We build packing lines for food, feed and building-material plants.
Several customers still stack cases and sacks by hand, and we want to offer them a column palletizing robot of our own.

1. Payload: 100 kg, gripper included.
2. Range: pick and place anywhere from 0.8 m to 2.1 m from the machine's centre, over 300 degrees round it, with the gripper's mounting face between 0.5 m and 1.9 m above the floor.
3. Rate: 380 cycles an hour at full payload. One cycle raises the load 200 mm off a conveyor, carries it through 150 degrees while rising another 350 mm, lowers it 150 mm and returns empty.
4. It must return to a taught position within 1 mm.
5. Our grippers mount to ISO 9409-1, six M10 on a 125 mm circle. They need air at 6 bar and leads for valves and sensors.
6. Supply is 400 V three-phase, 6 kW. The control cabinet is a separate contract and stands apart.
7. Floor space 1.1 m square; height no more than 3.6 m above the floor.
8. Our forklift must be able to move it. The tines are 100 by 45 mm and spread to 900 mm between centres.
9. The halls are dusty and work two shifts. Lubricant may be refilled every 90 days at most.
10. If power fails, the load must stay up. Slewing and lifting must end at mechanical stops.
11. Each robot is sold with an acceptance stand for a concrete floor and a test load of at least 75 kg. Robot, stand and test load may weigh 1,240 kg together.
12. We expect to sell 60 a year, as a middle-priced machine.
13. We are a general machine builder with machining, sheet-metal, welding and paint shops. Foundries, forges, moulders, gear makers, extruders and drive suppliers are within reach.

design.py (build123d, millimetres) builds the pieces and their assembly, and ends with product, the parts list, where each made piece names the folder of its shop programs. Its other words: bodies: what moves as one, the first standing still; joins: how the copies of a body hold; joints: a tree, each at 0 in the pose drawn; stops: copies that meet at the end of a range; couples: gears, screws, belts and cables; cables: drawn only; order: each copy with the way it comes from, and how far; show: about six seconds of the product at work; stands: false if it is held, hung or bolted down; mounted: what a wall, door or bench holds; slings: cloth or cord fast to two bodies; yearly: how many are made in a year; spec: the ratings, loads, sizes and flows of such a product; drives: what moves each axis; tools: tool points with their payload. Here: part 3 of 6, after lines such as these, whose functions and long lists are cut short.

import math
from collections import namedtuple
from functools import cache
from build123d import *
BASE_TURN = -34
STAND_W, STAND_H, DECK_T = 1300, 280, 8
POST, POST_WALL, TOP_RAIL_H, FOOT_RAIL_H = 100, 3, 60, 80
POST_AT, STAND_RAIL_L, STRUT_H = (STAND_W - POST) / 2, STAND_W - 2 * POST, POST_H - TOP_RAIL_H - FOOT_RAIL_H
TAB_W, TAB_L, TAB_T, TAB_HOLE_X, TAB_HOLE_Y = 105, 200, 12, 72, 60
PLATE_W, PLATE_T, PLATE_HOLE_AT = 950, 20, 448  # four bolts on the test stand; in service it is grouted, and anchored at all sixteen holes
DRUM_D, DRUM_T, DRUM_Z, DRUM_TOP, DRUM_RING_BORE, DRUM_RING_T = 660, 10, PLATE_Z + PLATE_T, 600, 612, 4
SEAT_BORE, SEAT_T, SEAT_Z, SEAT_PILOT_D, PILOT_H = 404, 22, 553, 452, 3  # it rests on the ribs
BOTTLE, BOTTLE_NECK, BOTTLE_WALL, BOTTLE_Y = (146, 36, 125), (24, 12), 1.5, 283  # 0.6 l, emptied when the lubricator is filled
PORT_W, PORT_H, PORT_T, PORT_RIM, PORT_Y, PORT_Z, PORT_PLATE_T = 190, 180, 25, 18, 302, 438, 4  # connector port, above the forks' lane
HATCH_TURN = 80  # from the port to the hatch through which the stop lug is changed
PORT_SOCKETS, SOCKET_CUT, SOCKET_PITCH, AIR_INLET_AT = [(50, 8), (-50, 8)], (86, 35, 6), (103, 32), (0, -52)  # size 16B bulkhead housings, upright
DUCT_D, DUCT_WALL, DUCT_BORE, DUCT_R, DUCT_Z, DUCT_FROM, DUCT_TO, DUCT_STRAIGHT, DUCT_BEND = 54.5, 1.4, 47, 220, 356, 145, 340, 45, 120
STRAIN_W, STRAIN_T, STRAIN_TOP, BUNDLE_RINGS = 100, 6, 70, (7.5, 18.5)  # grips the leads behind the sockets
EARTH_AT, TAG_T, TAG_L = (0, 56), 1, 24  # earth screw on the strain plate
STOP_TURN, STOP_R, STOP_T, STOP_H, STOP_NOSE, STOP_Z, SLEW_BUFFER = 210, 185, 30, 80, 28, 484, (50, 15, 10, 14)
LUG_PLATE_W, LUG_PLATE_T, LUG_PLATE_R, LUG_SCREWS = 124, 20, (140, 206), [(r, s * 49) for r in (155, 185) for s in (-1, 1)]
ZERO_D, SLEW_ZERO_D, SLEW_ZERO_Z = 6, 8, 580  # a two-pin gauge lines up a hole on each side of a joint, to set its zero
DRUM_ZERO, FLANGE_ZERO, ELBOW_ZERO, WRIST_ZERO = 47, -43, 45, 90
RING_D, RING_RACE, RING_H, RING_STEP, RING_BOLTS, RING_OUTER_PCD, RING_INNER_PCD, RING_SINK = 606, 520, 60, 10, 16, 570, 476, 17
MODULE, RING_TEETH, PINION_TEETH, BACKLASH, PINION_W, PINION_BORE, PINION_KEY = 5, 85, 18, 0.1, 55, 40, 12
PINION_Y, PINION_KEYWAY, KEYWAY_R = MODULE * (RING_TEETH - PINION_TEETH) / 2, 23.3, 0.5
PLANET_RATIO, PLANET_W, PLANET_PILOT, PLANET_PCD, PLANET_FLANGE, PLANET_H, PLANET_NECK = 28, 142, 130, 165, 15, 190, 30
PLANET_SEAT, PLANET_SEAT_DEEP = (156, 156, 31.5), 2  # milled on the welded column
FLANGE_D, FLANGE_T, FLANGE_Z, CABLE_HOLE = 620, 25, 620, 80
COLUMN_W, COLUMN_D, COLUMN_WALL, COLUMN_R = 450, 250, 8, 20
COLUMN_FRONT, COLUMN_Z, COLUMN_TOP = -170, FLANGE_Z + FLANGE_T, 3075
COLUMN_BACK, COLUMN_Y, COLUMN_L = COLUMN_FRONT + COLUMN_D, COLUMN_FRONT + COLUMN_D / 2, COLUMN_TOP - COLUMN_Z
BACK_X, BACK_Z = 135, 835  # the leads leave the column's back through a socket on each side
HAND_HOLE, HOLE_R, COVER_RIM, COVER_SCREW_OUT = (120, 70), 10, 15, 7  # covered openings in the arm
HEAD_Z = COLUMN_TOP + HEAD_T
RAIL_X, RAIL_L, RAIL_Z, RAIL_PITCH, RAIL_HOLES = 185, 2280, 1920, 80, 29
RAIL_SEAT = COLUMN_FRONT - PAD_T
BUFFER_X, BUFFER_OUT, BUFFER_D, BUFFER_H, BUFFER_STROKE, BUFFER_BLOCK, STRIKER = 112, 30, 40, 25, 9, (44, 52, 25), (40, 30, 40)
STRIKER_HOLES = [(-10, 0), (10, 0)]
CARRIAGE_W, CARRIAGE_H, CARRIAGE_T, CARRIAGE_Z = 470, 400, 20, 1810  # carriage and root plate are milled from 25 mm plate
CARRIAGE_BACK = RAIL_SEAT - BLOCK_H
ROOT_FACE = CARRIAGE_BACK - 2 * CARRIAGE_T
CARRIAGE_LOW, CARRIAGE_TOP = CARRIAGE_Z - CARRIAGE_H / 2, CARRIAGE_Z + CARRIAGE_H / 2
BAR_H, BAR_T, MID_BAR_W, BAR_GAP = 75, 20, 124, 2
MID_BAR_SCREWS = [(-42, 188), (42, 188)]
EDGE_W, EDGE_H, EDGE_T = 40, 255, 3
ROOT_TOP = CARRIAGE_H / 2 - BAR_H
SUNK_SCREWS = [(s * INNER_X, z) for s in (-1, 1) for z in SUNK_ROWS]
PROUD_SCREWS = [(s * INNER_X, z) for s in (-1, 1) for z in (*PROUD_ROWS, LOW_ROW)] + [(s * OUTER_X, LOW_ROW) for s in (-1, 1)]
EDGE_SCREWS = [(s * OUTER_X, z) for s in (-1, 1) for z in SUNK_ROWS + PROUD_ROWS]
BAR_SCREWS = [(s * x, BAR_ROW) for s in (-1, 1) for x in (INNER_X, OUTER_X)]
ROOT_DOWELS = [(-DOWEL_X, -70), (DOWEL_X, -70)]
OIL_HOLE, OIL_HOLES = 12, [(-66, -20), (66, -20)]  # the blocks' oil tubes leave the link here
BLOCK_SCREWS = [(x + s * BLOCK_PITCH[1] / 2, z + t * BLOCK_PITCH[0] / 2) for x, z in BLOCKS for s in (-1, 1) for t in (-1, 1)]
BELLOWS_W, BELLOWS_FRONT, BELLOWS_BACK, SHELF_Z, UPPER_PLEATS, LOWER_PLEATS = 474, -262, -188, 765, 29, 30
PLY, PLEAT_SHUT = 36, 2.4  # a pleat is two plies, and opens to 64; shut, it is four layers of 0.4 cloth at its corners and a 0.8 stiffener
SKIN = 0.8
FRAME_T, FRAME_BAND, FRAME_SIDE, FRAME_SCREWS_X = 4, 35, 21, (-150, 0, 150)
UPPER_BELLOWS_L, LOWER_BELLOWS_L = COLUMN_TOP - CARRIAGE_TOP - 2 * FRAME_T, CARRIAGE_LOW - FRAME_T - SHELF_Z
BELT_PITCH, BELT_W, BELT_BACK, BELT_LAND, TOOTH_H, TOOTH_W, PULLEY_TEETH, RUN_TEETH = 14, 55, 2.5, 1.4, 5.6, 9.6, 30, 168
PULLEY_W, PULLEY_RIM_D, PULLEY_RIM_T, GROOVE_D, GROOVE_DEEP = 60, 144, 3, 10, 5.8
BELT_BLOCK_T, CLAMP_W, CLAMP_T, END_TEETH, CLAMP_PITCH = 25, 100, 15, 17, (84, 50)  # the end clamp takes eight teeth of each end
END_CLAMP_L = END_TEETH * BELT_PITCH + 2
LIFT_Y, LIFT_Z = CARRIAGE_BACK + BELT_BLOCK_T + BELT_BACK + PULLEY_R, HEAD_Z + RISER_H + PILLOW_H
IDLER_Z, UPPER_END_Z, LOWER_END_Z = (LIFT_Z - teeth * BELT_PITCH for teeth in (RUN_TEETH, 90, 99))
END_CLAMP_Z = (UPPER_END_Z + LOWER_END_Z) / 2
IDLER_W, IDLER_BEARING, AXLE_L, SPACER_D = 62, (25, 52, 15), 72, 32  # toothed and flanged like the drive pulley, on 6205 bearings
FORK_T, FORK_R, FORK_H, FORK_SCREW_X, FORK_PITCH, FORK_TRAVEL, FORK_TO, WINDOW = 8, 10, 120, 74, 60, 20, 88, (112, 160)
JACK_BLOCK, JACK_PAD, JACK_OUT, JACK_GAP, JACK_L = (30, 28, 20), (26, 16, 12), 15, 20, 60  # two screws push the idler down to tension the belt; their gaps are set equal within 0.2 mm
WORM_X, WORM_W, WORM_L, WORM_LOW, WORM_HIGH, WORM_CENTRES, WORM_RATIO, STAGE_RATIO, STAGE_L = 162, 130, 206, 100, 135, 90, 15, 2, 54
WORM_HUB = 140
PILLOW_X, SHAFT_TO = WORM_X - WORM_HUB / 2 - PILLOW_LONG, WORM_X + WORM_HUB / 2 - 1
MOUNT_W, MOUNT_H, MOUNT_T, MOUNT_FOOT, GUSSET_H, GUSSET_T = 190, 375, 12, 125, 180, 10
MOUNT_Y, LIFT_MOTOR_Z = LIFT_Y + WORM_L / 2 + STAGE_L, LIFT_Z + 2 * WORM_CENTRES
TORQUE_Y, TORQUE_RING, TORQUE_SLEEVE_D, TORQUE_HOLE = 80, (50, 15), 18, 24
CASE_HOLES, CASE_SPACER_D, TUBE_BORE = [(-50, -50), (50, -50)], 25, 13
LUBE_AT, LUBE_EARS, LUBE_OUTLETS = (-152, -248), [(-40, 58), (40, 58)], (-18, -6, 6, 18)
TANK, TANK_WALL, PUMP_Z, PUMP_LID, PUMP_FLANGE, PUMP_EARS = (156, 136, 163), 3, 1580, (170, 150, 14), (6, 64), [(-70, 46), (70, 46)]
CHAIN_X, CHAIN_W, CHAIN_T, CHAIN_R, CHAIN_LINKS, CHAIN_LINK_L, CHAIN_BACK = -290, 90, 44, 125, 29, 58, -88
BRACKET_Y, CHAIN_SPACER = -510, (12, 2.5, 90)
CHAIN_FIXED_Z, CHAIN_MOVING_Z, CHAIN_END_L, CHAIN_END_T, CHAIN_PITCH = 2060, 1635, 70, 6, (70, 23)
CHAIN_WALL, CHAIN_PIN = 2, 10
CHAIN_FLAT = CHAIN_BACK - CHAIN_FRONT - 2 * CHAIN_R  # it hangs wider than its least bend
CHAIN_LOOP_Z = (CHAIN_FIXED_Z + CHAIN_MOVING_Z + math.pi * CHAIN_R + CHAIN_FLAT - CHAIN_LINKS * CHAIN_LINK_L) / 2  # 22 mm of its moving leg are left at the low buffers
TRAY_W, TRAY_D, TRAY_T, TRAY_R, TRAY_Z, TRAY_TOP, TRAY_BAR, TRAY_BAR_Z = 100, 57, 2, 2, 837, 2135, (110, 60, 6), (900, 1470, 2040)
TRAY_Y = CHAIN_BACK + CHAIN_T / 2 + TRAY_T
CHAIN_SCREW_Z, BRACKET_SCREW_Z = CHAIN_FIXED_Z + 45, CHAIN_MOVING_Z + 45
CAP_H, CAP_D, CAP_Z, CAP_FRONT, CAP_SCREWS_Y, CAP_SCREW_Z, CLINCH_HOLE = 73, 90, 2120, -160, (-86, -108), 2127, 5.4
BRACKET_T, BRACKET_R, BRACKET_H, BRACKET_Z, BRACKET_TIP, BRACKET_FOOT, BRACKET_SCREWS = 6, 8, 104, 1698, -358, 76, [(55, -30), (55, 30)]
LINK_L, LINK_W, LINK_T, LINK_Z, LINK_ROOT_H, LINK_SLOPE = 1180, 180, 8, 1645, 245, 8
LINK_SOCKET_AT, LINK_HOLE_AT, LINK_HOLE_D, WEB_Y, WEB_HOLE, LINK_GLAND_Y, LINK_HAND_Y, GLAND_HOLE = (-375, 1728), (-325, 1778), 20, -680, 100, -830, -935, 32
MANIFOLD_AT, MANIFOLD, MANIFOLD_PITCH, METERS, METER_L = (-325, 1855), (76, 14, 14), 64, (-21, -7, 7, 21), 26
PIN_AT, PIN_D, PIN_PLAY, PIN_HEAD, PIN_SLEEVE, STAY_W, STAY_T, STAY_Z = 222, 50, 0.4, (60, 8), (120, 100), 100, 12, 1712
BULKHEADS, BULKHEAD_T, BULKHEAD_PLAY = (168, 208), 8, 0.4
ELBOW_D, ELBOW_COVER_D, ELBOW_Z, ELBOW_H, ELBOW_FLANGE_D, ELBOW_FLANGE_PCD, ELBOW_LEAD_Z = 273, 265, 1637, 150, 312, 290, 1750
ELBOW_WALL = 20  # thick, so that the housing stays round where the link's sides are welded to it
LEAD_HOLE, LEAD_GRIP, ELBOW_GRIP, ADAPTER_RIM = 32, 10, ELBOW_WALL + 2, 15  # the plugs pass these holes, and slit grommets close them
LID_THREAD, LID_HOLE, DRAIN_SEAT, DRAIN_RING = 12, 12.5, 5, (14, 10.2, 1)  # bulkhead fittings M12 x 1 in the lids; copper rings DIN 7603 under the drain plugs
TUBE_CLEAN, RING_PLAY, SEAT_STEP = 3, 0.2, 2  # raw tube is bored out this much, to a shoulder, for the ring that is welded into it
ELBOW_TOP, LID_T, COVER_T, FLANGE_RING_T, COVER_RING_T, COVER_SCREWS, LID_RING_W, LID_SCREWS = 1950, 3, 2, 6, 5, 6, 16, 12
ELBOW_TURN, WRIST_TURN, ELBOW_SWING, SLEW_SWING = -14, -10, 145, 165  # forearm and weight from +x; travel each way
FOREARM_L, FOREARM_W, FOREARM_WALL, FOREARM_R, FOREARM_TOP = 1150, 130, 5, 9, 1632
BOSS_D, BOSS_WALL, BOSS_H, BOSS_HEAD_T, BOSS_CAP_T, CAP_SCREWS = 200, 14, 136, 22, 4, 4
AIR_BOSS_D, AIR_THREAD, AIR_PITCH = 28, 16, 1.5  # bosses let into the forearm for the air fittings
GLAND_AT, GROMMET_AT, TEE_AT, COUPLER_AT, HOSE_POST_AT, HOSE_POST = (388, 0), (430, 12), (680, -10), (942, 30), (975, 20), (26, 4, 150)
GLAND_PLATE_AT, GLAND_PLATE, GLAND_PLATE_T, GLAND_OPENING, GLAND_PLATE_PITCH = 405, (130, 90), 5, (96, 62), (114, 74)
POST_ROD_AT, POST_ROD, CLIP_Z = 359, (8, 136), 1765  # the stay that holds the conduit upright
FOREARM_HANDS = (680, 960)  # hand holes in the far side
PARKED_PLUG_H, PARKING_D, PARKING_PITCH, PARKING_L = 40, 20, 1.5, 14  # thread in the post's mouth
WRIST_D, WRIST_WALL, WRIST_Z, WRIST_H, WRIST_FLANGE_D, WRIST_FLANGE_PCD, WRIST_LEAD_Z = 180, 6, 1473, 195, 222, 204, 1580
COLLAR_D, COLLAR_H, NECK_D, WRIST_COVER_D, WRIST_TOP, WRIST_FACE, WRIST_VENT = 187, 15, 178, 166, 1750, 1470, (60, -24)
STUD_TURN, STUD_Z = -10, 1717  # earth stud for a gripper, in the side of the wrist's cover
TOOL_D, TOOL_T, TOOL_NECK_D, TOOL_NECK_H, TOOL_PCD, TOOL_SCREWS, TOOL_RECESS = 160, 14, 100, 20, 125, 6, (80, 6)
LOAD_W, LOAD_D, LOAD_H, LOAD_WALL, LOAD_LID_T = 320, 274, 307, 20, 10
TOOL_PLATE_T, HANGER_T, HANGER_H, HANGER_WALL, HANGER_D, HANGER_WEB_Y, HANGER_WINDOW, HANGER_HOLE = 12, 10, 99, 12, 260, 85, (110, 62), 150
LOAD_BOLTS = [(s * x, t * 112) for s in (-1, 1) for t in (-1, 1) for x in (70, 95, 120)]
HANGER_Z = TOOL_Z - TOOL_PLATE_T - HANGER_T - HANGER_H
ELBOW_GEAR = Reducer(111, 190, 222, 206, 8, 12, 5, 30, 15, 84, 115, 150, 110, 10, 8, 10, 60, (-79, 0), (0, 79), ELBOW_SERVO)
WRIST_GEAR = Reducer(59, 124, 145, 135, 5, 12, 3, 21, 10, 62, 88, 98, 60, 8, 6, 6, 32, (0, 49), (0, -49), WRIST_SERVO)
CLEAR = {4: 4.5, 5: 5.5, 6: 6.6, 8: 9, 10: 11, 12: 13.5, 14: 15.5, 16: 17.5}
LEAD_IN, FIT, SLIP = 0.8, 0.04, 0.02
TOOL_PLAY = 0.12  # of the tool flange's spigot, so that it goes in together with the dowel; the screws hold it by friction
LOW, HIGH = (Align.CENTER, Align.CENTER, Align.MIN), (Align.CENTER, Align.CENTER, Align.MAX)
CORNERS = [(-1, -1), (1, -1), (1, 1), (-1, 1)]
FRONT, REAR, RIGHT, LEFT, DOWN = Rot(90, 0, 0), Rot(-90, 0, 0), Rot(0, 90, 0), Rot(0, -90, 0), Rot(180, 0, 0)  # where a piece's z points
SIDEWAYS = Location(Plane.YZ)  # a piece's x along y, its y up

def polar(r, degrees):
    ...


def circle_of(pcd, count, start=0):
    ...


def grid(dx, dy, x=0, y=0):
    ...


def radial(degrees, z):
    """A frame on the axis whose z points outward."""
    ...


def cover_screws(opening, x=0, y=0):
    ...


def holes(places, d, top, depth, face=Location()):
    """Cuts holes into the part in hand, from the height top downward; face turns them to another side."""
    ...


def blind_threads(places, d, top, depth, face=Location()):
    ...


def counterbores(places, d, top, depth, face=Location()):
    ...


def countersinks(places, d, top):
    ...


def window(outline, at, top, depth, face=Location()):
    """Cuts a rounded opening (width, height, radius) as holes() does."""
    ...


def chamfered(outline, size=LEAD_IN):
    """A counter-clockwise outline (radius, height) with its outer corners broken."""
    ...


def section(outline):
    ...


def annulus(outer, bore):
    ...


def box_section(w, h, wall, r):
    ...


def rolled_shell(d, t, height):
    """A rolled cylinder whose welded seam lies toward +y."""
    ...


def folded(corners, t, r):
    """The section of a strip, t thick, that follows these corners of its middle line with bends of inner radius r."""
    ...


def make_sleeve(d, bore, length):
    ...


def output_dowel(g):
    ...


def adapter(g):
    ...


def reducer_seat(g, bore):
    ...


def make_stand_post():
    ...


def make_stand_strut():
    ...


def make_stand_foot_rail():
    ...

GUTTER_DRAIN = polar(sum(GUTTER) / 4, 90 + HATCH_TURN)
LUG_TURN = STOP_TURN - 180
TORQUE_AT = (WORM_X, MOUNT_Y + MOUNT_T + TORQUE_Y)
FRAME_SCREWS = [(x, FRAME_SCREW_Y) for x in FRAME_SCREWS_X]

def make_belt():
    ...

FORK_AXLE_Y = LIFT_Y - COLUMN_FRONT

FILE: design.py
FORK_LINE = [(FORK_TO, -FORK_T / 2), (AXLE_L / 2 + FORK_T / 2, -FORK_T / 2), (AXLE_L / 2 + FORK_T / 2, FORK_AXLE_Y + 22)]


def make_idler_bracket():  # its slots tension the belt
    with BuildPart() as bracket:
        extrude(folded(FORK_LINE, FORK_T, FORK_R), FORK_H / 2, both=True)
        with BuildSketch(Plane.XZ):
            with Locations((FORK_SCREW_X, -FORK_PITCH / 2), (FORK_SCREW_X, FORK_PITCH / 2)):
                SlotCenterToCenter(FORK_TRAVEL, CLEAR[8], rotation=90)
        extrude(amount=FORK_T, mode=Mode.SUBTRACT)
        holes([(0, FORK_AXLE_Y)], CLEAR[10], AXLE_L / 2 + FORK_T, FORK_T, RIGHT)
    return bracket.part


CLAMP_H, CLAMP_LAND = CLAMP_T + BELT_LAND + BELT_BACK, 16


def clamp_grooves(teeth):
    return [(k - (teeth - 1) / 2) * BELT_PITCH for k in range(teeth)]


def toothed_clamp(teeth, length, screws):  # HTD 14M tooth form
    with BuildPart() as clamp:
        Box(CLAMP_W, length, CLAMP_T, align=LOW)
        for y in clamp_grooves(teeth):
            with BuildSketch(Plane.XY.offset(CLAMP_T - GROOVE_DEEP + GROOVE_D / 2)) as groove:
                with Locations((0, y)):
                    SlotCenterToCenter(BELT_W + 1, GROOVE_D)
            extrude(amount=GROOVE_D, mode=Mode.SUBTRACT)
            revolve(groove.sketch.split(Plane.XZ.offset(-y)), Axis((0, y, CLAMP_T - GROOVE_DEEP + GROOVE_D / 2), (1, 0, 0)), mode=Mode.SUBTRACT)
        with Locations(*[(s * (CLAMP_W - CLAMP_LAND) / 2, 0, CLAMP_T) for s in (-1, 1)]):
            Box(CLAMP_LAND, length, CLAMP_H - CLAMP_T, align=LOW)  # the belt lies between these lands
        holes(screws, 8, CLAMP_H, CLAMP_H)
    return clamp.part


CLAMP_SCREWS, LOWER_END_SCREWS = (grid(*CLAMP_PITCH, 0, z - CARRIAGE_Z) for z in (UPPER_END_Z, LOWER_END_Z))  # the lower two first
END_CLAMP_SCREWS = [(x, z + CARRIAGE_Z - END_CLAMP_Z) for x, z in CLAMP_SCREWS + LOWER_END_SCREWS]


def make_belt_end_clamp():
    return toothed_clamp(END_TEETH, END_CLAMP_L, END_CLAMP_SCREWS)


def make_belt_block():  # carries both ends of the belt, and comes off with four screws from the front
    with BuildPart() as block:
        with Locations((0, END_CLAMP_Z - CARRIAGE_Z)):
            Box(CLAMP_W, END_CLAMP_L, BELT_BLOCK_T, align=LOW)
        holes(CLAMP_SCREWS, CLEAR[8], BELT_BLOCK_T, BELT_BLOCK_T)
        counterbores(LOWER_END_SCREWS, 8, BELT_BLOCK_T, BELT_BLOCK_T)
    return block.part


# ======== Carriage and bellows
STRIKERS = [(s * BUFFER_X, t * (CARRIAGE_H - STRIKER[1]) / 2) for t in (-1, 1) for s in (-1, 1)]
STRIKER_SCREWS = [(x + u, z + v) for x, z in STRIKERS for u, v in STRIKER_HOLES]


def make_carriage_plate():
    t = CARRIAGE_T
    with BuildPart() as plate:
        Box(CARRIAGE_W, CARRIAGE_H, t, align=LOW)
        counterbores(BLOCK_SCREWS + STRIKER_SCREWS, 8, t, t)
        holes(CLAMP_SCREWS, CLEAR[8], t, t)
        holes(SUNK_SCREWS + PROUD_SCREWS + EDGE_SCREWS + BAR_SCREWS, 10, t, t)
        holes(MID_BAR_SCREWS, 8, t, t)
        holes(ROOT_DOWELS, 12, t, t)
        holes(OIL_HOLES, OIL_HOLE, t, t)
        blind_threads([(x, -t / 2) for x in FRAME_SCREWS_X], 4, CARRIAGE_H / 2, 10, REAR)
        blind_threads([(x, t / 2) for x in FRAME_SCREWS_X], 4, CARRIAGE_H / 2, 10, FRONT)
    return plate.part


def make_striker():
    with BuildPart() as striker:
        Box(*STRIKER, align=LOW)
        blind_threads(STRIKER_HOLES, 8, STRIKER[2], 18)
    return striker.part


def make_root_plate():
    t = CARRIAGE_T
    with BuildPart() as plate:
        with Locations((0, ROOT_TOP)):
            Box(CARRIAGE_W, CARRIAGE_H - BAR_H, t, align=(Align.CENTER, Align.MAX, Align.MIN))
        counterbores(SUNK_SCREWS, 10, t, t)
        holes(PROUD_SCREWS + EDGE_SCREWS, CLEAR[10], t, t)
        holes(CLAMP_SCREWS[:2], CLEAR[8], t, t)
        holes(ROOT_DOWELS, 12, t, t)
        holes(OIL_HOLES, OIL_HOLE, t, t)
    return plate.part


def make_side_bar():
    with BuildPart() as bar:
        with Locations((CARRIAGE_W / 2, CARRIAGE_H / 2)):
            Box((CARRIAGE_W - MID_BAR_W) / 2 - BAR_GAP, BAR_H - BAR_GAP, BAR_T, align=(Align.MAX, Align.MAX, Align.MIN))
        holes(BAR_SCREWS[2:], CLEAR[10], BAR_T, BAR_T)
    return bar.part


def make_middle_bar():
    with BuildPart() as bar:
        with Locations((0, CARRIAGE_H / 2)):
            Box(MID_BAR_W, BAR_H - BAR_GAP, BAR_T, align=(Align.CENTER, Align.MAX, Align.MIN))
        holes(CLAMP_SCREWS[2:] + MID_BAR_SCREWS, CLEAR[8], BAR_T, BAR_T)
    return bar.part


def make_edge_plate():
    with BuildPart() as plate:
        with BuildSketch():
            with Locations((CARRIAGE_W / 2, ROOT_TOP)):
                RectangleRounded(EDGE_W, EDGE_H, 2, align=(Align.MAX, Align.MAX))
        extrude(amount=EDGE_T)
        holes(EDGE_SCREWS[4:], CLEAR[10], EDGE_T, EDGE_T)
    return plate.part


def make_bellows_frame():
    with BuildPart() as frame:
        with BuildSketch():
            with Locations((0, BELLOWS_BACK)):
                Rectangle(BELLOWS_W, BELLOWS_BACK - BELLOWS_FRONT + 2, align=(Align.CENTER, Align.MAX))
                Rectangle(BELLOWS_W - 2 * FRAME_SIDE, BELLOWS_BACK - BELLOWS_FRONT + 2 - FRAME_BAND, align=(Align.CENTER, Align.MAX), mode=Mode.SUBTRACT)
        extrude(amount=FRAME_T)
        countersinks(FRAME_SCREWS, 4, FRAME_T)
    return frame.part


SHELF_HOLE, SHELF_HOLES = 26, circle_of(RING_OUTER_PCD, 4, 45)[2:]  # over two flange screws


def make_bellows_shelf():
    with BuildPart() as shelf:
        Box(BELLOWS_W, COLUMN_FRONT - BELLOWS_FRONT, FRAME_T, align=(Align.CENTER, Align.MAX, Align.MIN))
        fillet(shelf.edges().filter_by(Axis.Z), 2)
        holes([(x, y - COLUMN_FRONT) for x, y in SHELF_HOLES], SHELF_HOLE, FRAME_T, FRAME_T)
    return shelf.part


def pleat(inward, width, z):
    """The bellows' U in plan, set in from its outermost fold."""
    x, y = BELLOWS_W / 2 - inward, BELLOWS_FRONT + inward
    return Wire.make_polygon([(-x, BELLOWS_BACK, z), (-x, y, z), (x, y, z), (x, BELLOWS_BACK, z), (x - width, BELLOWS_BACK, z), (x - width, y + width, z), (width - x, y + width, z), (width - x, BELLOWS_BACK, z)])


def bellows(length, pleats):
    step = (length - 2 * SKIN) / (2 * pleats)
    depth = math.sqrt(PLY ** 2 - step ** 2)
    with BuildPart() as cover:
        add(Solid.make_loft([pleat(depth * (k % 2), SKIN * PLY / step, SKIN + k * step) for k in range(2 * pleats + 1)], ruled=True))
        for z in (0, length - SKIN):  # end folds
            extrude(Face(pleat(0, 12, z)), SKIN, dir=(0, 0, 1))
    return cover.part


def make_upper_bellows():
    return bellows(UPPER_BELLOWS_L, UPPER_PLEATS)


def make_lower_bellows():
    return bellows(LOWER_BELLOWS_L, LOWER_PLEATS)


# ======== Cable chain
def chain_point(s):
    """(y, z) at s along the chain from the start of its first bend; z counts from there."""
    quarter = math.pi / 2 * CHAIN_R
    flat = min(max(s - quarter, 0), CHAIN_FLAT)
    turn = min(max(s - flat, 0) / CHAIN_R, math.pi)
    return Vector(CHAIN_BACK - CHAIN_R * (1 - math.cos(turn)) - flat, max(-s, 0) - CHAIN_R * math.sin(turn) + max(s - flat - 2 * quarter, 0))


CHAIN_SCREWS, CHAIN_END_SCREWS = grid(*CHAIN_PITCH, CHAIN_X, CHAIN_SCREW_Z), grid(*CHAIN_PITCH, CHAIN_X, BRACKET_SCREW_Z)

def make_cable_chain():
    """Drawn in the plane x, y with the loop's middle on y = 0; its width lies along z. Inner and outer links take turns."""
    pins = [chain_point(k * CHAIN_LINK_L + CHAIN_LOOP_Z - CHAIN_FIXED_Z) for k in range(CHAIN_LINKS + 1)]
    links = [Location((a + b) / 2, math.degrees(math.atan2(b.Y - a.Y, b.X - a.X))) for a, b in zip(pins, pins[1:])]
    with BuildPart() as chain:
        for outer in (0, 1):
            half = CHAIN_W / 2 - (CHAIN_WALL + 0.3) * (1 - outer)
            for z in (half - CHAIN_WALL, -half):
                with BuildSketch(Plane.XY.offset(z)):
                    with Locations(*links[outer::2]):
                        SlotCenterToCenter(CHAIN_LINK_L, CHAIN_T - 2 + outer)
                extrude(amount=CHAIN_WALL)
            with BuildSketch():  # cross bars
                with Locations(*[link * Pos(0, s * (CHAIN_T / 2 - 2.5)) for link in links[outer::2] for s in (-1, 1)]):
                    Rectangle(24, CHAIN_WALL)
            extrude(amount=half - 1, both=True)
        with Locations(*[pin + (0, 0, s * (CHAIN_W / 2 - CHAIN_WALL)) for pin in pins[1:-1] for s in (-1, 1)]):
            Cylinder(CHAIN_PIN / 2, CHAIN_WALL)
        with Locations(pins[0], pins[-1]):
            Cylinder(CHAIN_PIN / 2, CHAIN_W, mode=Mode.SUBTRACT)
    return chain.part


def make_chain_end():
    """The end bracket; the chain's last link snaps over its two pins, at the origin."""
    with BuildPart() as end:
        with Locations(((CHAIN_T - CHAIN_END_T) / 2, CHAIN_T / 2, 0)):
            Box(CHAIN_END_T, CHAIN_END_L - CHAIN_T / 2, CHAIN_W, align=(Align.CENTER, Align.MIN, Align.CENTER))
        for side in (Location(), DOWN):
            with Locations(side * Pos(0, 0, CHAIN_W / 2)):
                Cylinder(CHAIN_PIN / 2, 2 * CHAIN_WALL + 1, align=HIGH)
                Cylinder(CHAIN_T / 2 - 1, CHAIN_WALL, align=HIGH)
        with Locations(*[(0, 0, s * (CHAIN_W - CHAIN_WALL) / 2) for s in (-1, 1)]):
            Box(CHAIN_T - 2, CHAIN_END_L, CHAIN_WALL, align=(Align.CENTER, Align.MIN, Align.CENTER))
        with Locations(*[((CHAIN_T - CHAIN_END_T) / 2, CHAIN_END_L, 10 * k) for k in range(-4, 5)]):
            Box(CHAIN_END_T, 12, 5, align=(Align.CENTER, Align.MIN, Align.CENTER))  # comb, to which each lead is tied
        holes(grid(*CHAIN_PITCH, 0, CHAIN_SCREW_Z - CHAIN_FIXED_Z), CLEAR[6], CHAIN_T / 2, CHAIN_END_T, RIGHT)
    return end.part


TRAY_LINE = [(s * (TRAY_W - TRAY_T) / 2, y) for s, y in ((-1, -TRAY_D), (-1, -TRAY_T / 2), (1, -TRAY_T / 2), (1, -TRAY_D))]


def make_chain_tray():
    with BuildPart() as tray:
        extrude(folded(TRAY_LINE, TRAY_T, TRAY_R), TRAY_TOP - TRAY_Z, dir=(0, 0, 1))
        holes([(x - CHAIN_X, z - TRAY_Z) for x, z in CHAIN_SCREWS], CLEAR[6], TRAY_T, TRAY_T, FRONT)
        holes([(CAP_SCREW_Z - TRAY_Z, y - TRAY_Y) for y in CAP_SCREWS_Y], CLINCH_HOLE, TRAY_W / 2, TRAY_T, LEFT)
    return tray.part


def make_tray_bar():  # the tray is welded on, so that no screw head stands in the chain's way
    length, h, t = TRAY_BAR
    with BuildPart() as bar:
        with Locations((-COLUMN_W / 2 - CHAIN_X, 0)):
            Box(length, h, t, align=(Align.MAX, Align.CENTER, Align.MIN))
    return bar.part


CAP_LINE = [(s * (TRAY_W + TRAY_T) / 2, y) for s, y in ((-1, CAP_D), (-1, TRAY_T / 2), (1, TRAY_T / 2), (1, CAP_D))]


def make_tray_cap():
    with BuildPart() as cap:
        extrude(folded(CAP_LINE, TRAY_T, TRAY_R), CAP_H - TRAY_T, dir=(0, 0, 1))
        holes([(CAP_SCREW_Z - CAP_Z, y - CAP_FRONT) for y in CAP_SCREWS_Y], CLEAR[4], TRAY_W / 2 + TRAY_T, TRAY_T, LEFT)
    return cap.part


def make_cap_top():
    with BuildPart() as top:
        Box(TRAY_W + 2 * TRAY_T, CAP_D, TRAY_T, align=(Align.CENTER, Align.MIN, Align.MIN))
        fillet(top.edges().filter_by(Axis.Z), TRAY_R + TRAY_T)
    return top.part


BRACKET_LINE = [(BRACKET_TIP + LINK_W / 2, -BRACKET_T / 2), (-BRACKET_T / 2, -BRACKET_T / 2), (-BRACKET_T / 2, BRACKET_FOOT)]


def make_chain_bracket():
    with BuildPart() as bracket:
        extrude(folded(BRACKET_LINE, BRACKET_T, BRACKET_R), BRACKET_H / 2, both=True)
        holes([(x + LINK_W / 2, z - BRACKET_Z) for x, z in CHAIN_END_SCREWS], CLEAR[6], BRACKET_T, BRACKET_T, FRONT)
        holes([(z, y) for y, z in BRACKET_SCREWS], CLEAR[8], BRACKET_T, BRACKET_T, LEFT)
    return bracket.part


def make_chain_spacer():
    d, wall, length = CHAIN_SPACER
    return make_sleeve(d, d - 2 * wall, length)


# ======== First link: four plates between root plate and elbow housing. Lengths count forward from the root plate
LINK_REACH, LINK_FALL = LINK_L + ROOT_FACE, math.tan(math.radians(LINK_SLOPE))
LINK_INSIDE = LINK_W - 2 * LINK_T
LINK_SIDE_L = LINK_REACH - math.sqrt(ELBOW_D ** 2 - LINK_INSIDE ** 2) / 2
LINK_ROOF = Pos(0, ROOT_FACE, LINK_Z + LINK_ROOT_H) * Rot(LINK_SLOPE, 0, 0)  # on top of the roof plate, at the root
LINK_GLAND, LINK_HAND = ((0, (y - ROOT_FACE) / math.cos(math.radians(LINK_SLOPE))) for y in (LINK_GLAND_Y, LINK_HAND_Y))
ROOF_SCREWS = cover_screws(HAND_HOLE[::-1], *LINK_HAND)
SIDE_HOLE, SIDE_SOCKET, SIDE_MANIFOLD = ((y - ROOT_FACE, z - LINK_Z) for y, z in (LINK_HOLE_AT, LINK_SOCKET_AT, MANIFOLD_AT))
SIDE_SCREWS = grid(*SOCKET_PITCH, *SIDE_SOCKET) + grid(MANIFOLD_PITCH, 0, *SIDE_MANIFOLD)[:2]
WEB_H = LINK_ROOT_H - (ROOT_FACE - WEB_Y + LINK_T) * LINK_FALL - LINK_T - LINK_T / math.cos(math.radians(LINK_SLOPE))


def link_side():
    with BuildSketch() as sketch:
        Polygon((0, 0), (0, LINK_ROOT_H), (-LINK_SIDE_L, LINK_ROOT_H - LINK_SIDE_L * LINK_FALL), (-LINK_SIDE_L, 0), align=None)
    return sketch.sketch


def make_link_right_side():
    with BuildPart() as side:
        extrude(link_side(), LINK_T, dir=(0, 0, 1))
    return side.part


def make_link_left_side():
    with BuildPart() as side:
        extrude(link_side(), LINK_T, dir=(0, 0, 1))
        window(SOCKET_CUT, SIDE_SOCKET, LINK_T, LINK_T)
        holes([SIDE_HOLE], LINK_HOLE_D, LINK_T, LINK_T)
        holes(SIDE_SCREWS, 4, LINK_T, LINK_T)
        holes([(BRACKET_Y + y - ROOT_FACE, BRACKET_Z + z - LINK_Z) for y, z in BRACKET_SCREWS], 8, LINK_T, LINK_T)
    return side.part


def make_link_floor():
    with BuildPart() as floor:
        with BuildSketch():
            Rectangle(LINK_INSIDE, LINK_REACH - ELBOW_D / 4, align=(Align.CENTER, Align.MAX))
            with Locations((0, -LINK_REACH)):
                Circle(ELBOW_D / 2, mode=Mode.SUBTRACT)
        extrude(amount=LINK_T)
        holes([(0, PIN_AT - LINK_REACH)], PIN_D, LINK_T, LINK_T)
    return floor.part


PIN_Z = LINK_Z - PIN_SLEEVE[1]
PIN_L = STAY_Z + STAY_T - PIN_Z
PIN_OUTLINE = chamfered([(0, 0), ((PIN_D - PIN_PLAY) / 2, 0), ((PIN_D - PIN_PLAY) / 2, PIN_L), (PIN_HEAD[0] / 2, PIN_L), (PIN_HEAD[0] / 2, PIN_L + PIN_HEAD[1]), (0, PIN_L + PIN_HEAD[1])], 1.5)


def make_elbow_stop_pin():  # it is changed through the hand hole above it
    with BuildPart() as pin:
        revolve(section(PIN_OUTLINE), Axis.Z)
        blind_threads([(0, 0)], 12, 0, 27, DOWN)
    return pin.part


def make_pin_stay():  # two hold the pin between the link's sides
    with BuildPart() as stay:
        Box(LINK_INSIDE, STAY_W, STAY_T, align=LOW)
        Hole(PIN_D / 2)
    return stay.part


def make_link_roof():
    cos = math.cos(math.radians(LINK_SLOPE))
    with BuildPart() as roof:
        with BuildSketch():
            with Locations((0, -LINK_T * LINK_FALL)):
                Rectangle(LINK_INSIDE, LINK_REACH - ELBOW_D / 4, align=(Align.CENTER, Align.MAX))
            with Locations((0, -LINK_REACH / cos)):
                Circle(ELBOW_D / 2 / cos, mode=Mode.SUBTRACT)
        extrude(amount=LINK_T)
        holes([LINK_GLAND], GLAND_HOLE, LINK_T, LINK_T)
        window((*HAND_HOLE[::-1], HOLE_R), LINK_HAND, LINK_T, LINK_T)
        holes(ROOF_SCREWS, 4, LINK_T, LINK_T)
    return roof.part


def make_link_web():
    with BuildPart() as web:
        Box(LINK_INSIDE, WEB_H, LINK_T, align=LOW)
        chamfer(web.edges().filter_by(Axis.Z), 12)
        Hole(WEB_HOLE / 2)
    return web.part


# ======== Elbow and wrist drums
def shell_outline(d, wall, height, depth, neck=0):
    """A tube that is bored out to this depth from below; its top may be turned down to a neck for the collar."""
    r, seat = d / 2 - wall, d / 2 - wall + TUBE_CLEAN / 2
    top = [(d / 2, height - COLLAR_H), (neck / 2, height - COLLAR_H), (neck / 2, height)] if neck else [(d / 2, height)]
    return [(seat + LEAD_IN, 0), (d / 2, 0), *top, (r, height), (r, depth), (seat, depth), (seat, LEAD_IN)]


ELBOW_SHELL = shell_outline(ELBOW_D, ELBOW_WALL, ELBOW_H, ELBOW_GEAR.seat - ELBOW_GEAR.low - SEAT_STEP)
WRIST_SHELL = shell_outline(WRIST_D, WRIST_WALL, WRIST_H, WRIST_GEAR.seat - WRIST_GEAR.low - SEAT_STEP, NECK_D)
BOSS_SHELL = [(r, BOSS_H - z) for r, z in shell_outline(BOSS_D, BOSS_WALL, BOSS_H, BOSS_HEAD_T)[::-1]]
# Holes through the walls, as (frame, diameter): the motors' leads, and the zero holes, which line up when the arm is straight
ELBOW_SHELL_HOLES = [(radial(90, ELBOW_LEAD_Z - ELBOW_Z), LEAD_HOLE), (radial(ELBOW_ZERO, 12), ZERO_D)]
WRIST_SHELL_HOLES = [(radial(180, WRIST_LEAD_Z - WRIST_Z), LEAD_HOLE), (radial(WRIST_ZERO, 8), ZERO_D)]
BOSS_HOLES = [(radial(ELBOW_ZERO + 90, BOSS_H - 12), ZERO_D)]


def drum_shell(outline, d, wall_holes):
    with BuildPart() as shell:
        revolve(section(outline), Axis.Z)
        for face, size in wall_holes:
            holes([(0, 0)], size, d / 2, d / 4, face)
    return shell.part


def make_elbow_shell():
    return drum_shell(ELBOW_SHELL, ELBOW_D, ELBOW_SHELL_HOLES)


def make_elbow_seat():
    return reducer_seat(ELBOW_GEAR, ELBOW_D - 2 * ELBOW_WALL)


def make_elbow_adapter():
    return adapter(ELBOW_GEAR)


def make_elbow_flange():
    with BuildPart() as flange:
        extrude(annulus(ELBOW_FLANGE_D, ELBOW_D - 2 * ELBOW_WALL), FLANGE_RING_T)
        holes(circle_of(ELBOW_FLANGE_PCD, COVER_SCREWS), 5, FLANGE_RING_T, FLANGE_RING_T)
    return flange.part


def make_elbow_cover_ring():
    with BuildPart() as ring:
        extrude(annulus(ELBOW_FLANGE_D, ELBOW_D - 2 * ELBOW_WALL), COVER_RING_T)
        holes(circle_of(ELBOW_FLANGE_PCD, COVER_SCREWS), CLEAR[5], COVER_RING_T, COVER_RING_T)
    return ring.part


ELBOW_COVER_Z, WRIST_COVER_Z = ELBOW_Z + ELBOW_H + FLANGE_RING_T + COVER_RING_T, WRIST_Z + WRIST_H + 2 * COVER_RING_T
LID_PCD = ELBOW_COVER_D - 2 * COVER_T - LID_RING_W


def make_elbow_cover():
    return rolled_shell(ELBOW_COVER_D, COVER_T, ELBOW_TOP - LID_T - ELBOW_COVER_Z)


def make_lid_ring():
    with BuildPart() as ring:
        extrude(annulus(LID_PCD + LID_RING_W, LID_PCD - LID_RING_W), COVER_RING_T)
        holes(circle_of(LID_PCD, LID_SCREWS, 60), 5, COVER_RING_T, COVER_RING_T)
    return ring.part


def make_elbow_lid():
    with BuildPart() as lid:
        Cylinder(ELBOW_COVER_D / 2 + 1.5, LID_T, align=LOW)
        holes(circle_of(LID_PCD, LID_SCREWS, 60), CLEAR[5], LID_T, LID_T)
        holes([ELBOW_GEAR.oil], LID_HOLE, LID_T, LID_T)
    return lid.part


def make_boss_tube():
    with BuildPart() as tube:
        add(drum_shell(BOSS_SHELL, BOSS_D, BOSS_HOLES))
        blind_threads(circle_of(BOSS_D - BOSS_WALL, CAP_SCREWS, 45), 4, 0, 10, DOWN)
    return tube.part


BOSS_HEAD_R = (BOSS_D + TUBE_CLEAN - RING_PLAY) / 2 - BOSS_WALL
BOSS_HEAD_OUTLINE = chamfered([(12.5, 0), (BOSS_HEAD_R, 0), (BOSS_HEAD_R, BOSS_HEAD_T), (ELBOW_GEAR.pilot / 2 - FIT / 2, BOSS_HEAD_T),
                               (ELBOW_GEAR.pilot / 2 - FIT / 2, BOSS_HEAD_T + 4), (12.5, BOSS_HEAD_T + 4)], 0.5)


def make_boss_head():
    with BuildPart() as head:
        revolve(section(BOSS_HEAD_OUTLINE), Axis.Z)
        holes(circle_of(ELBOW_GEAR.out_pcd, ELBOW_GEAR.out_screws), CLEAR[ELBOW_GEAR.out_screw], BOSS_HEAD_T, BOSS_HEAD_T)
        holes([output_dowel(ELBOW_GEAR)], ELBOW_GEAR.dowel, BOSS_HEAD_T, BOSS_HEAD_T)
    return head.part


def make_boss_cap():
    with BuildPart() as cap:
        Cylinder(BOSS_D / 2, BOSS_CAP_T, align=LOW)
        countersinks(circle_of(BOSS_D - BOSS_WALL, CAP_SCREWS, 45), 4, BOSS_CAP_T)
    return cap.part


FOREARM_CUT = [math.sqrt(d ** 2 - (FOREARM_W - 2 * FOREARM_WALL) ** 2) / 2 for d in (BOSS_D, WRIST_D)]  # sawn ends, from the two axes
GLAND_PLATE_SCREWS = grid(*GLAND_PLATE_PITCH, GLAND_PLATE_AT)
FOREARM_COVER_SCREWS = [place for x in FOREARM_HANDS for place in cover_screws(HAND_HOLE, x)]


def make_forearm_tube():
    """The origin lies on the elbow's axis, at the tube's middle height."""
    top = FOREARM_W / 2
    with BuildPart() as tube:
        extrude(Plane.YZ.offset(FOREARM_CUT[0]) * box_section(FOREARM_W, FOREARM_W, FOREARM_WALL, FOREARM_R), FOREARM_L - sum(FOREARM_CUT))
        holes([(0, 0)], BOSS_D, top, FOREARM_W)
        holes([(FOREARM_L, 0)], WRIST_D, top, FOREARM_W)
        window((*GLAND_OPENING, HOLE_R), (GLAND_PLATE_AT, 0), top, FOREARM_WALL)
        holes(GLAND_PLATE_SCREWS, 5, top, FOREARM_WALL)
        for x in FOREARM_HANDS:
            window((*HAND_HOLE, HOLE_R), (x, 0), top, FOREARM_WALL, REAR)
        holes(FOREARM_COVER_SCREWS, 4, top, FOREARM_WALL, REAR)
        holes([TEE_AT, COUPLER_AT], AIR_BOSS_D, top, FOREARM_WALL)
    return tube.part


def make_bulkhead():
    side = FOREARM_W - 2 * FOREARM_WALL - BULKHEAD_PLAY
    with BuildPart() as bulkhead:
        Box(side, side, BULKHEAD_T, align=LOW)
        chamfer(bulkhead.edges().filter_by(Axis.Z), 8)
    return bulkhead.part


def make_gland_plate():
    """Its origin lies on the elbow's axis."""
    with BuildPart() as plate:
        with BuildSketch():
            with Locations((GLAND_PLATE_AT, 0)):
                RectangleRounded(*GLAND_PLATE, 8)
        extrude(amount=GLAND_PLATE_T)
        for places, d in ((GLAND_PLATE_SCREWS, CLEAR[5]), ([GLAND_AT], GLAND_HOLE), ([GROMMET_AT], LEAD_HOLE)):
            holes(places, d, GLAND_PLATE_T, GLAND_PLATE_T)
    return plate.part


def make_conduit_stay():
    with BuildPart() as stay:
        Cylinder(POST_ROD[0] / 2, POST_ROD[1], align=LOW)
    return stay.part


def make_air_boss():
    with BuildPart() as boss:
        extrude(annulus(AIR_BOSS_D, AIR_THREAD), AIR_THREAD)
    return boss.part


def make_hose_post():
    d, wall, h = HOSE_POST
    with BuildPart() as post:
        extrude(annulus(d, d - 2 * wall), h)
        holes([(0, 0)], PARKING_D, h, PARKING_L)
        holes([(0, 0)], PARKING_D - PARKING_PITCH, h, PARKING_L + 3 * PARKING_PITCH)
    return post.part


def make_wrist_shell():
    return drum_shell(WRIST_SHELL, WRIST_D, WRIST_SHELL_HOLES)


def make_wrist_seat():
    return reducer_seat(WRIST_GEAR, WRIST_D - 2 * WRIST_WALL)


def make_wrist_adapter():
    return adapter(WRIST_GEAR)


COLLAR_OUTLINE = chamfered([((NECK_D + RING_PLAY) / 2, 0), (COLLAR_D / 2, 0), (COLLAR_D / 2, COLLAR_H), (WRIST_FLANGE_D / 2, COLLAR_H), (WRIST_FLANGE_D / 2, COLLAR_H + COVER_RING_T),
                            (WRIST_D / 2 - WRIST_WALL, COLLAR_H + COVER_RING_T), (WRIST_D / 2 - WRIST_WALL, COLLAR_H), ((NECK_D + RING_PLAY) / 2, COLLAR_H)], 0.5)


def make_wrist_collar():
    with BuildPart() as collar:
        revolve(section(COLLAR_OUTLINE), Axis.Z)
        holes(circle_of(WRIST_FLANGE_PCD, COVER_SCREWS), 5, COLLAR_H + COVER_RING_T, COVER_RING_T)
    return collar.part


def make_wrist_cover_ring():
    with BuildPart() as ring:
        extrude(annulus(WRIST_FLANGE_D, WRIST_COVER_D - 10), COVER_RING_T)
        countersinks(circle_of(WRIST_FLANGE_PCD, COVER_SCREWS), 5, COVER_RING_T)
    return ring.part


STUD_AT = radial(STUD_TURN, STUD_Z - WRIST_COVER_Z)


def make_wrist_cover():
    with BuildPart() as shell:
        add(rolled_shell(WRIST_COVER_D, COVER_T, WRIST_TOP - LID_T - WRIST_COVER_Z))
        holes([(0, 0)], CLEAR[6], WRIST_COVER_D / 2, COVER_T + 1, STUD_AT)
    return shell.part


def make_wrist_lid():
    with BuildPart() as lid:
        Cylinder(WRIST_COVER_D / 2, LID_T, align=LOW)
        holes([WRIST_GEAR.oil, WRIST_VENT], LID_HOLE, LID_T, LID_T)
    return lid.part


TOOL_H, TOOL_DOWEL, TOOL_ZERO_AT = TOOL_T + TOOL_NECK_H, polar(TOOL_PCD / 2, 30), radial(WRIST_ZERO, TOOL_T + TOOL_NECK_H / 2)
TOOL_OUTLINE = chamfered([(TOOL_RECESS[0] / 2, 0), (TOOL_D / 2, 0), (TOOL_D / 2, TOOL_T), (TOOL_NECK_D / 2, TOOL_T), (TOOL_NECK_D / 2, TOOL_H), (WRIST_GEAR.pilot / 2 - TOOL_PLAY / 2, TOOL_H),
                          (WRIST_GEAR.pilot / 2 - TOOL_PLAY / 2, TOOL_H + 4), (10, TOOL_H + 4), (10, TOOL_RECESS[1]), (TOOL_RECESS[0] / 2, TOOL_RECESS[1])])


def make_tool_flange():
    with BuildPart() as flange:
        revolve(section(TOOL_OUTLINE), Axis.Z)
        counterbores(circle_of(WRIST_GEAR.out_pcd, WRIST_GEAR.out_screws), WRIST_GEAR.out_screw, -TOOL_RECESS[1], TOOL_H, DOWN)
        holes(circle_of(TOOL_PCD, TOOL_SCREWS), 10, TOOL_T, TOOL_T)
        holes([TOOL_DOWEL], 10, TOOL_T, TOOL_T)
        holes([output_dowel(WRIST_GEAR)], WRIST_GEAR.dowel, TOOL_H, TOOL_H)
        holes([(0, 0)], ZERO_D, TOOL_NECK_D / 2, 8, TOOL_ZERO_AT)
    return flange.part


# ======== Test weight
def make_tool_plate():
    with BuildPart() as plate:
        with BuildSketch():
            RectangleRounded(LOAD_W - 30, HANGER_D, 5)
        extrude(amount=TOOL_PLATE_T)
        holes(circle_of(TOOL_PCD, TOOL_SCREWS), CLEAR[10], TOOL_PLATE_T, TOOL_PLATE_T)
        holes([TOOL_DOWEL], 10, TOOL_PLATE_T, TOOL_PLATE_T)
        holes(LOAD_BOLTS, CLEAR[8], TOOL_PLATE_T, TOOL_PLATE_T)
    return plate.part


def make_hanger_top():
    with BuildPart() as top:
        Box(LOAD_W - 8, HANGER_D, HANGER_T, align=LOW)
        Hole(HANGER_HOLE / 2)
        holes(LOAD_BOLTS, CLEAR[8], HANGER_T, HANGER_T)
    return top.part


def flat(w, h, t):
    with BuildPart() as plate:
        Box(w, h, t, align=LOW)
    return plate.part


def make_hanger_side():
    return flat(HANGER_D, HANGER_H, HANGER_WALL)


def make_hanger_web():
    with BuildPart() as web:
        with BuildSketch():
            Rectangle(LOAD_W - 8 - 2 * HANGER_WALL, HANGER_H)
            with Locations((0, HANGER_H / 2)):
                RectangleRounded(HANGER_WINDOW[0], 2 * HANGER_WINDOW[1], 12, mode=Mode.SUBTRACT)
        extrude(amount=HANGER_T)
    return web.part


def make_load_lid():
    return flat(LOAD_W + 4, LOAD_D + 4, LOAD_LID_T)


def make_load_face():
    return flat(LOAD_W, LOAD_H - 2 * LOAD_LID_T, LOAD_WALL)


def make_load_end():
    return flat(LOAD_D - 2 * LOAD_WALL, LOAD_H - 2 * LOAD_LID_T, LOAD_WALL)


# ======== Frames that place the pieces
BASE = Rot(0, 0, BASE_TURN)
SIDES = [BASE * Rot(0, 0, 90 * k) for k in range(4)]
STAND_RAILS = [side * Pos(-STAND_RAIL_L / 2, -POST_AT) for side in SIDES] + [BASE * Pos(-STAND_RAIL_L / 2, 0)]
TABS = [BASE * Pos(s * STAND_W / 2, t * (STAND_W - TAB_L) / 2) * Rot(0, 0, 90 - 90 * s) for s, t in CORNERS]
ANCHORS = [BASE * Pos(s * (STAND_W / 2 + TAB_HOLE_X), t * ((STAND_W - TAB_L) / 2 + TAB_HOLE_Y)) for s, t in CORNERS]
BASE_BOLTS = [side * Pos(-PLATE_HOLE_AT, -PLATE_HOLE_AT) for side in SIDES]
OUTWARD = Rot(0, 0, 180) * FRONT
PORT, HATCH = (BASE * Rot(0, 0, turn) * Pos(0, PORT_Y, PORT_Z) * OUTWARD for turn in (0, HATCH_TURN))
STRAIN = BASE * Rot(0, 0, DUCT_FROM) * Pos(DUCT_R, -DUCT_STRAIGHT, DUCT_Z) * FRONT
DUCT_ENDS = [STRAIN * DOWN, Pos(0, 0, FLANGE_Z) * DOWN]
GUTTER_OUTLET, BOTTLE_SEAT = BASE * Pos(*GUTTER_DRAIN, SEAT_Z - SEAT_T) * DOWN, BASE * Rot(0, 0, HATCH_TURN) * Pos(0, BOTTLE_Y, DRUM_Z)
PORT_FACE, HATCH_FACE = (frame * Pos(0, 0, PORT_T + PORT_PLATE_T) for frame in (PORT, HATCH))
BASE_SOCKETS = [PORT_FACE * Pos(*at) * Rot(0, 0, 90) for at in PORT_SOCKETS]
STOP = BASE * Rot(0, 0, STOP_TURN) * Pos(STOP_R, STOP_T / 2, STOP_Z) * FRONT
LUG = Rot(0, 0, LUG_TURN) * Pos(0, 0, FLANGE_Z - LUG_PLATE_T)
EARTH = STRAIN * Pos(*EARTH_AT, STRAIN_T)
PLANET = Pos(0, PINION_Y, COLUMN_Z - PLANET_SEAT_DEEP)
PINION = PLANET * Pos(0, 0, -PLANET_NECK - PINION_W) * Rot(0, 0, 90)
SLEW_MOTOR = PLANET * Pos(0, 0, PLANET_H) * Rot(0, 0, 45)
FACE = Pos(0, COLUMN_FRONT, 0) * FRONT
RAILS = [Location(Plane((s * RAIL_X, RAIL_SEAT, RAIL_Z), x_dir=(0, 0, -s), z_dir=(0, -1, 0))) for s in (-1, 1)]
SHAFT = Location(Plane((0, LIFT_Y, LIFT_Z), x_dir=(0, 0, 1), z_dir=(1, 0, 0)))
INSERTS = [SHAFT * Pos(0, 0, -PILLOW_X) * DOWN, SHAFT * Pos(0, 0, PILLOW_X)]
WORM = Pos(WORM_X, LIFT_Y, LIFT_Z)
ELBOW = Pos(0, -LINK_L, 0)
PIN = ELBOW * Pos(0, PIN_AT, PIN_Z)
SHAFT_ENDS = [PINION * DOWN, SHAFT * Pos(0, 0, WORM_X + WORM_HUB / 2), PIN * DOWN]
TORQUE = Pos(*TORQUE_AT, HEAD_Z)
CASE_SPACERS = [WORM * Pos(x, WORM_L / 2, z) * REAR for x, z in CASE_HOLES]
MOUNT = Pos(WORM_X, MOUNT_Y + MOUNT_T, HEAD_Z + TORQUE_RING[1])
LIFT_MOTOR = Pos(WORM_X, MOUNT_Y + MOUNT_T, LIFT_MOTOR_Z) * REAR * Rot(0, 0, 90)
LUBE, PUMP = Pos(*LUBE_AT, HEAD_Z), Pos(0, COLUMN_BACK, PUMP_Z)
IDLER = Pos(0, LIFT_Y, IDLER_Z) * RIGHT
JACKS = [Pos(s * FORK_SCREW_X, COLUMN_FRONT - JACK_OUT, IDLER_Z + FORK_H / 2) for s in (-1, 1)]  # where the screws' tips bear
CARRIAGE = Pos(0, CARRIAGE_BACK, CARRIAGE_Z) * FRONT
ROOT = CARRIAGE * Pos(0, 0, CARRIAGE_T)
OVER = Rot(0, 180, 0)
FRAMES = [Pos(0, 0, COLUMN_TOP) * OVER, Pos(0, 0, CARRIAGE_TOP), Pos(0, 0, CARRIAGE_LOW) * OVER]
BRACKET = Pos(-LINK_W / 2, BRACKET_Y, BRACKET_Z)
LEFT_SOCKET, RIGHT_SOCKET = (Pos(s * BACK_X, COLUMN_BACK, BACK_Z) * REAR * Rot(0, 0, -90) for s in (-1, 1))
CHAIN_SOCKETS = [LEFT_SOCKET, Pos(-LINK_W / 2, *LINK_SOCKET_AT) * LEFT * Rot(0, 0, -90)]
MANIFOLD_SEAT = Pos(-LINK_W / 2 - MANIFOLD[2], *MANIFOLD_AT) * SIDEWAYS
FOREARM = ELBOW * Rot(0, 0, ELBOW_TURN)
WRIST = FOREARM * Pos(FOREARM_L, 0, 0)
GLAND_SEAT = FOREARM * Pos(0, 0, FOREARM_TOP + GLAND_PLATE_T)
CLIP = FOREARM * Pos(POST_ROD_AT + POST_ROD[0] / 2 + 13.2, 0, CLIP_Z)

HAND_COVERS = [LINK_ROOF * Pos(*LINK_HAND) * Rot(0, 0, 90), *[FOREARM * Pos(x, FOREARM_W / 2, FOREARM_TOP - FOREARM_W / 2) * REAR for x in FOREARM_HANDS]]
TOOL = WRIST * Rot(0, 0, WRIST_TURN - ELBOW_TURN)
ELBOW_CASE, ELBOW_OUT = ELBOW * Pos(0, 0, FOREARM_TOP) * Rot(0, 0, 90), FOREARM * Pos(0, 0, FOREARM_TOP)
WRIST_CASE, WRIST_OUT = WRIST * Pos(0, 0, WRIST_FACE) * Rot(0, 0, 180), TOOL * Pos(0, 0, WRIST_FACE)
ELBOW_MOTOR, WRIST_MOTOR = ELBOW_CASE * Pos(0, 0, ELBOW_GEAR.motor), WRIST_CASE * Pos(0, 0, WRIST_GEAR.motor)
ELBOW_LID, WRIST_LID = ELBOW * Pos(0, 0, ELBOW_TOP) * Rot(0, 0, 90), WRIST * Pos(0, 0, WRIST_TOP) * Rot(0, 0, 180)
LOAD = TOOL * Pos(0, 0, HANGER_Z - LOAD_H / 2)
OIL_INLETS = [ELBOW_MOTOR * Pos(*ELBOW_GEAR.oil), WRIST_MOTOR * Pos(*WRIST_GEAR.oil)]
LID_WAYS = [ELBOW_LID * Pos(*ELBOW_GEAR.oil), WRIST_LID * Pos(*WRIST_GEAR.oil), WRIST_LID * Pos(*WRIST_VENT)]
DRAINS = [at * Pos(0, 0, DRAIN_SEAT) * DOWN for at in (ELBOW_OUT, WRIST_OUT)]
ELBOW_RIM, STUD = ELBOW * Rot(0, 0, 30), WRIST * Pos(0, 0, WRIST_COVER_Z) * STUD_AT
# Each tie's z runs along its bundle, and its x toward its head
LINK_TIES = [Location(Plane(at, x_dir=head, z_dir=along)) for at, head, along in (((-208, -548, 1668), (-1, 0, 2), (2, 0, 1)), ((-100, -780, 1790), (-1, 0, 0), (0, -1, 0)))]
UNCUT_TIES = [Location(Plane(at, x_dir=head, z_dir=along)) for at, head, along in (((-108, -575, 1745), (-0.25, 0, -1), (0, -1, 0)), ((-108, -585, 1745), (0.05, 0, -1), (0, -1, 0)))]
FOREARM_TIES = [FOREARM * Location(Plane(at, x_dir=(0, 0, 1), z_dir=(1, 0, 0))) for at in ((495, 22, 1708), (775, 42, 1655))]
COIL_TIE = FOREARM * Location(Plane((863, -119, 1863), x_dir=(-3, 0, 7), z_dir=(7, 0, 3)))


def spots(frame, places, z=0, turn=Location()):
    return [frame * Pos(x, y, z) * turn for x, y in places]


def upright(places, y, turn):
    """Places given as (x, height) on a face that looks to the front or the rear."""
    return [Pos(x, y, z) * turn for x, z in places]


def copies(places, piece):
    return [place * piece for place in places]


if __name__ == "__main__":
    assembly = Compound(children=[
        Pos(0, 0, CARRIAGE_TOP + FRAME_T) * make_upper_bellows(),  # Upper bellows-1
        Pos(0, 0, SHELF_Z) * make_lower_bellows(),  # Lower bellows-1
        Pos(CHAIN_X, 0, CHAIN_LOOP_Z) * SIDEWAYS * make_cable_chain(),  # Cable chain-1
        SHAFT * make_belt(),  # Lift timing belt-1

        *copies([side * Pos(-POST_AT, -POST_AT) for side in SIDES], make_stand_post()),  # Stand post
        *copies([rail * Pos(0, 0, FOOT_RAIL_H / 2) * SIDEWAYS for rail in STAND_RAILS], make_stand_foot_rail()),  # Stand foot rail
        *copies([rail * Pos(STAND_RAIL_L / 2, 0, FOOT_RAIL_H) for rail in STAND_RAILS], make_stand_strut()),  # Stand strut
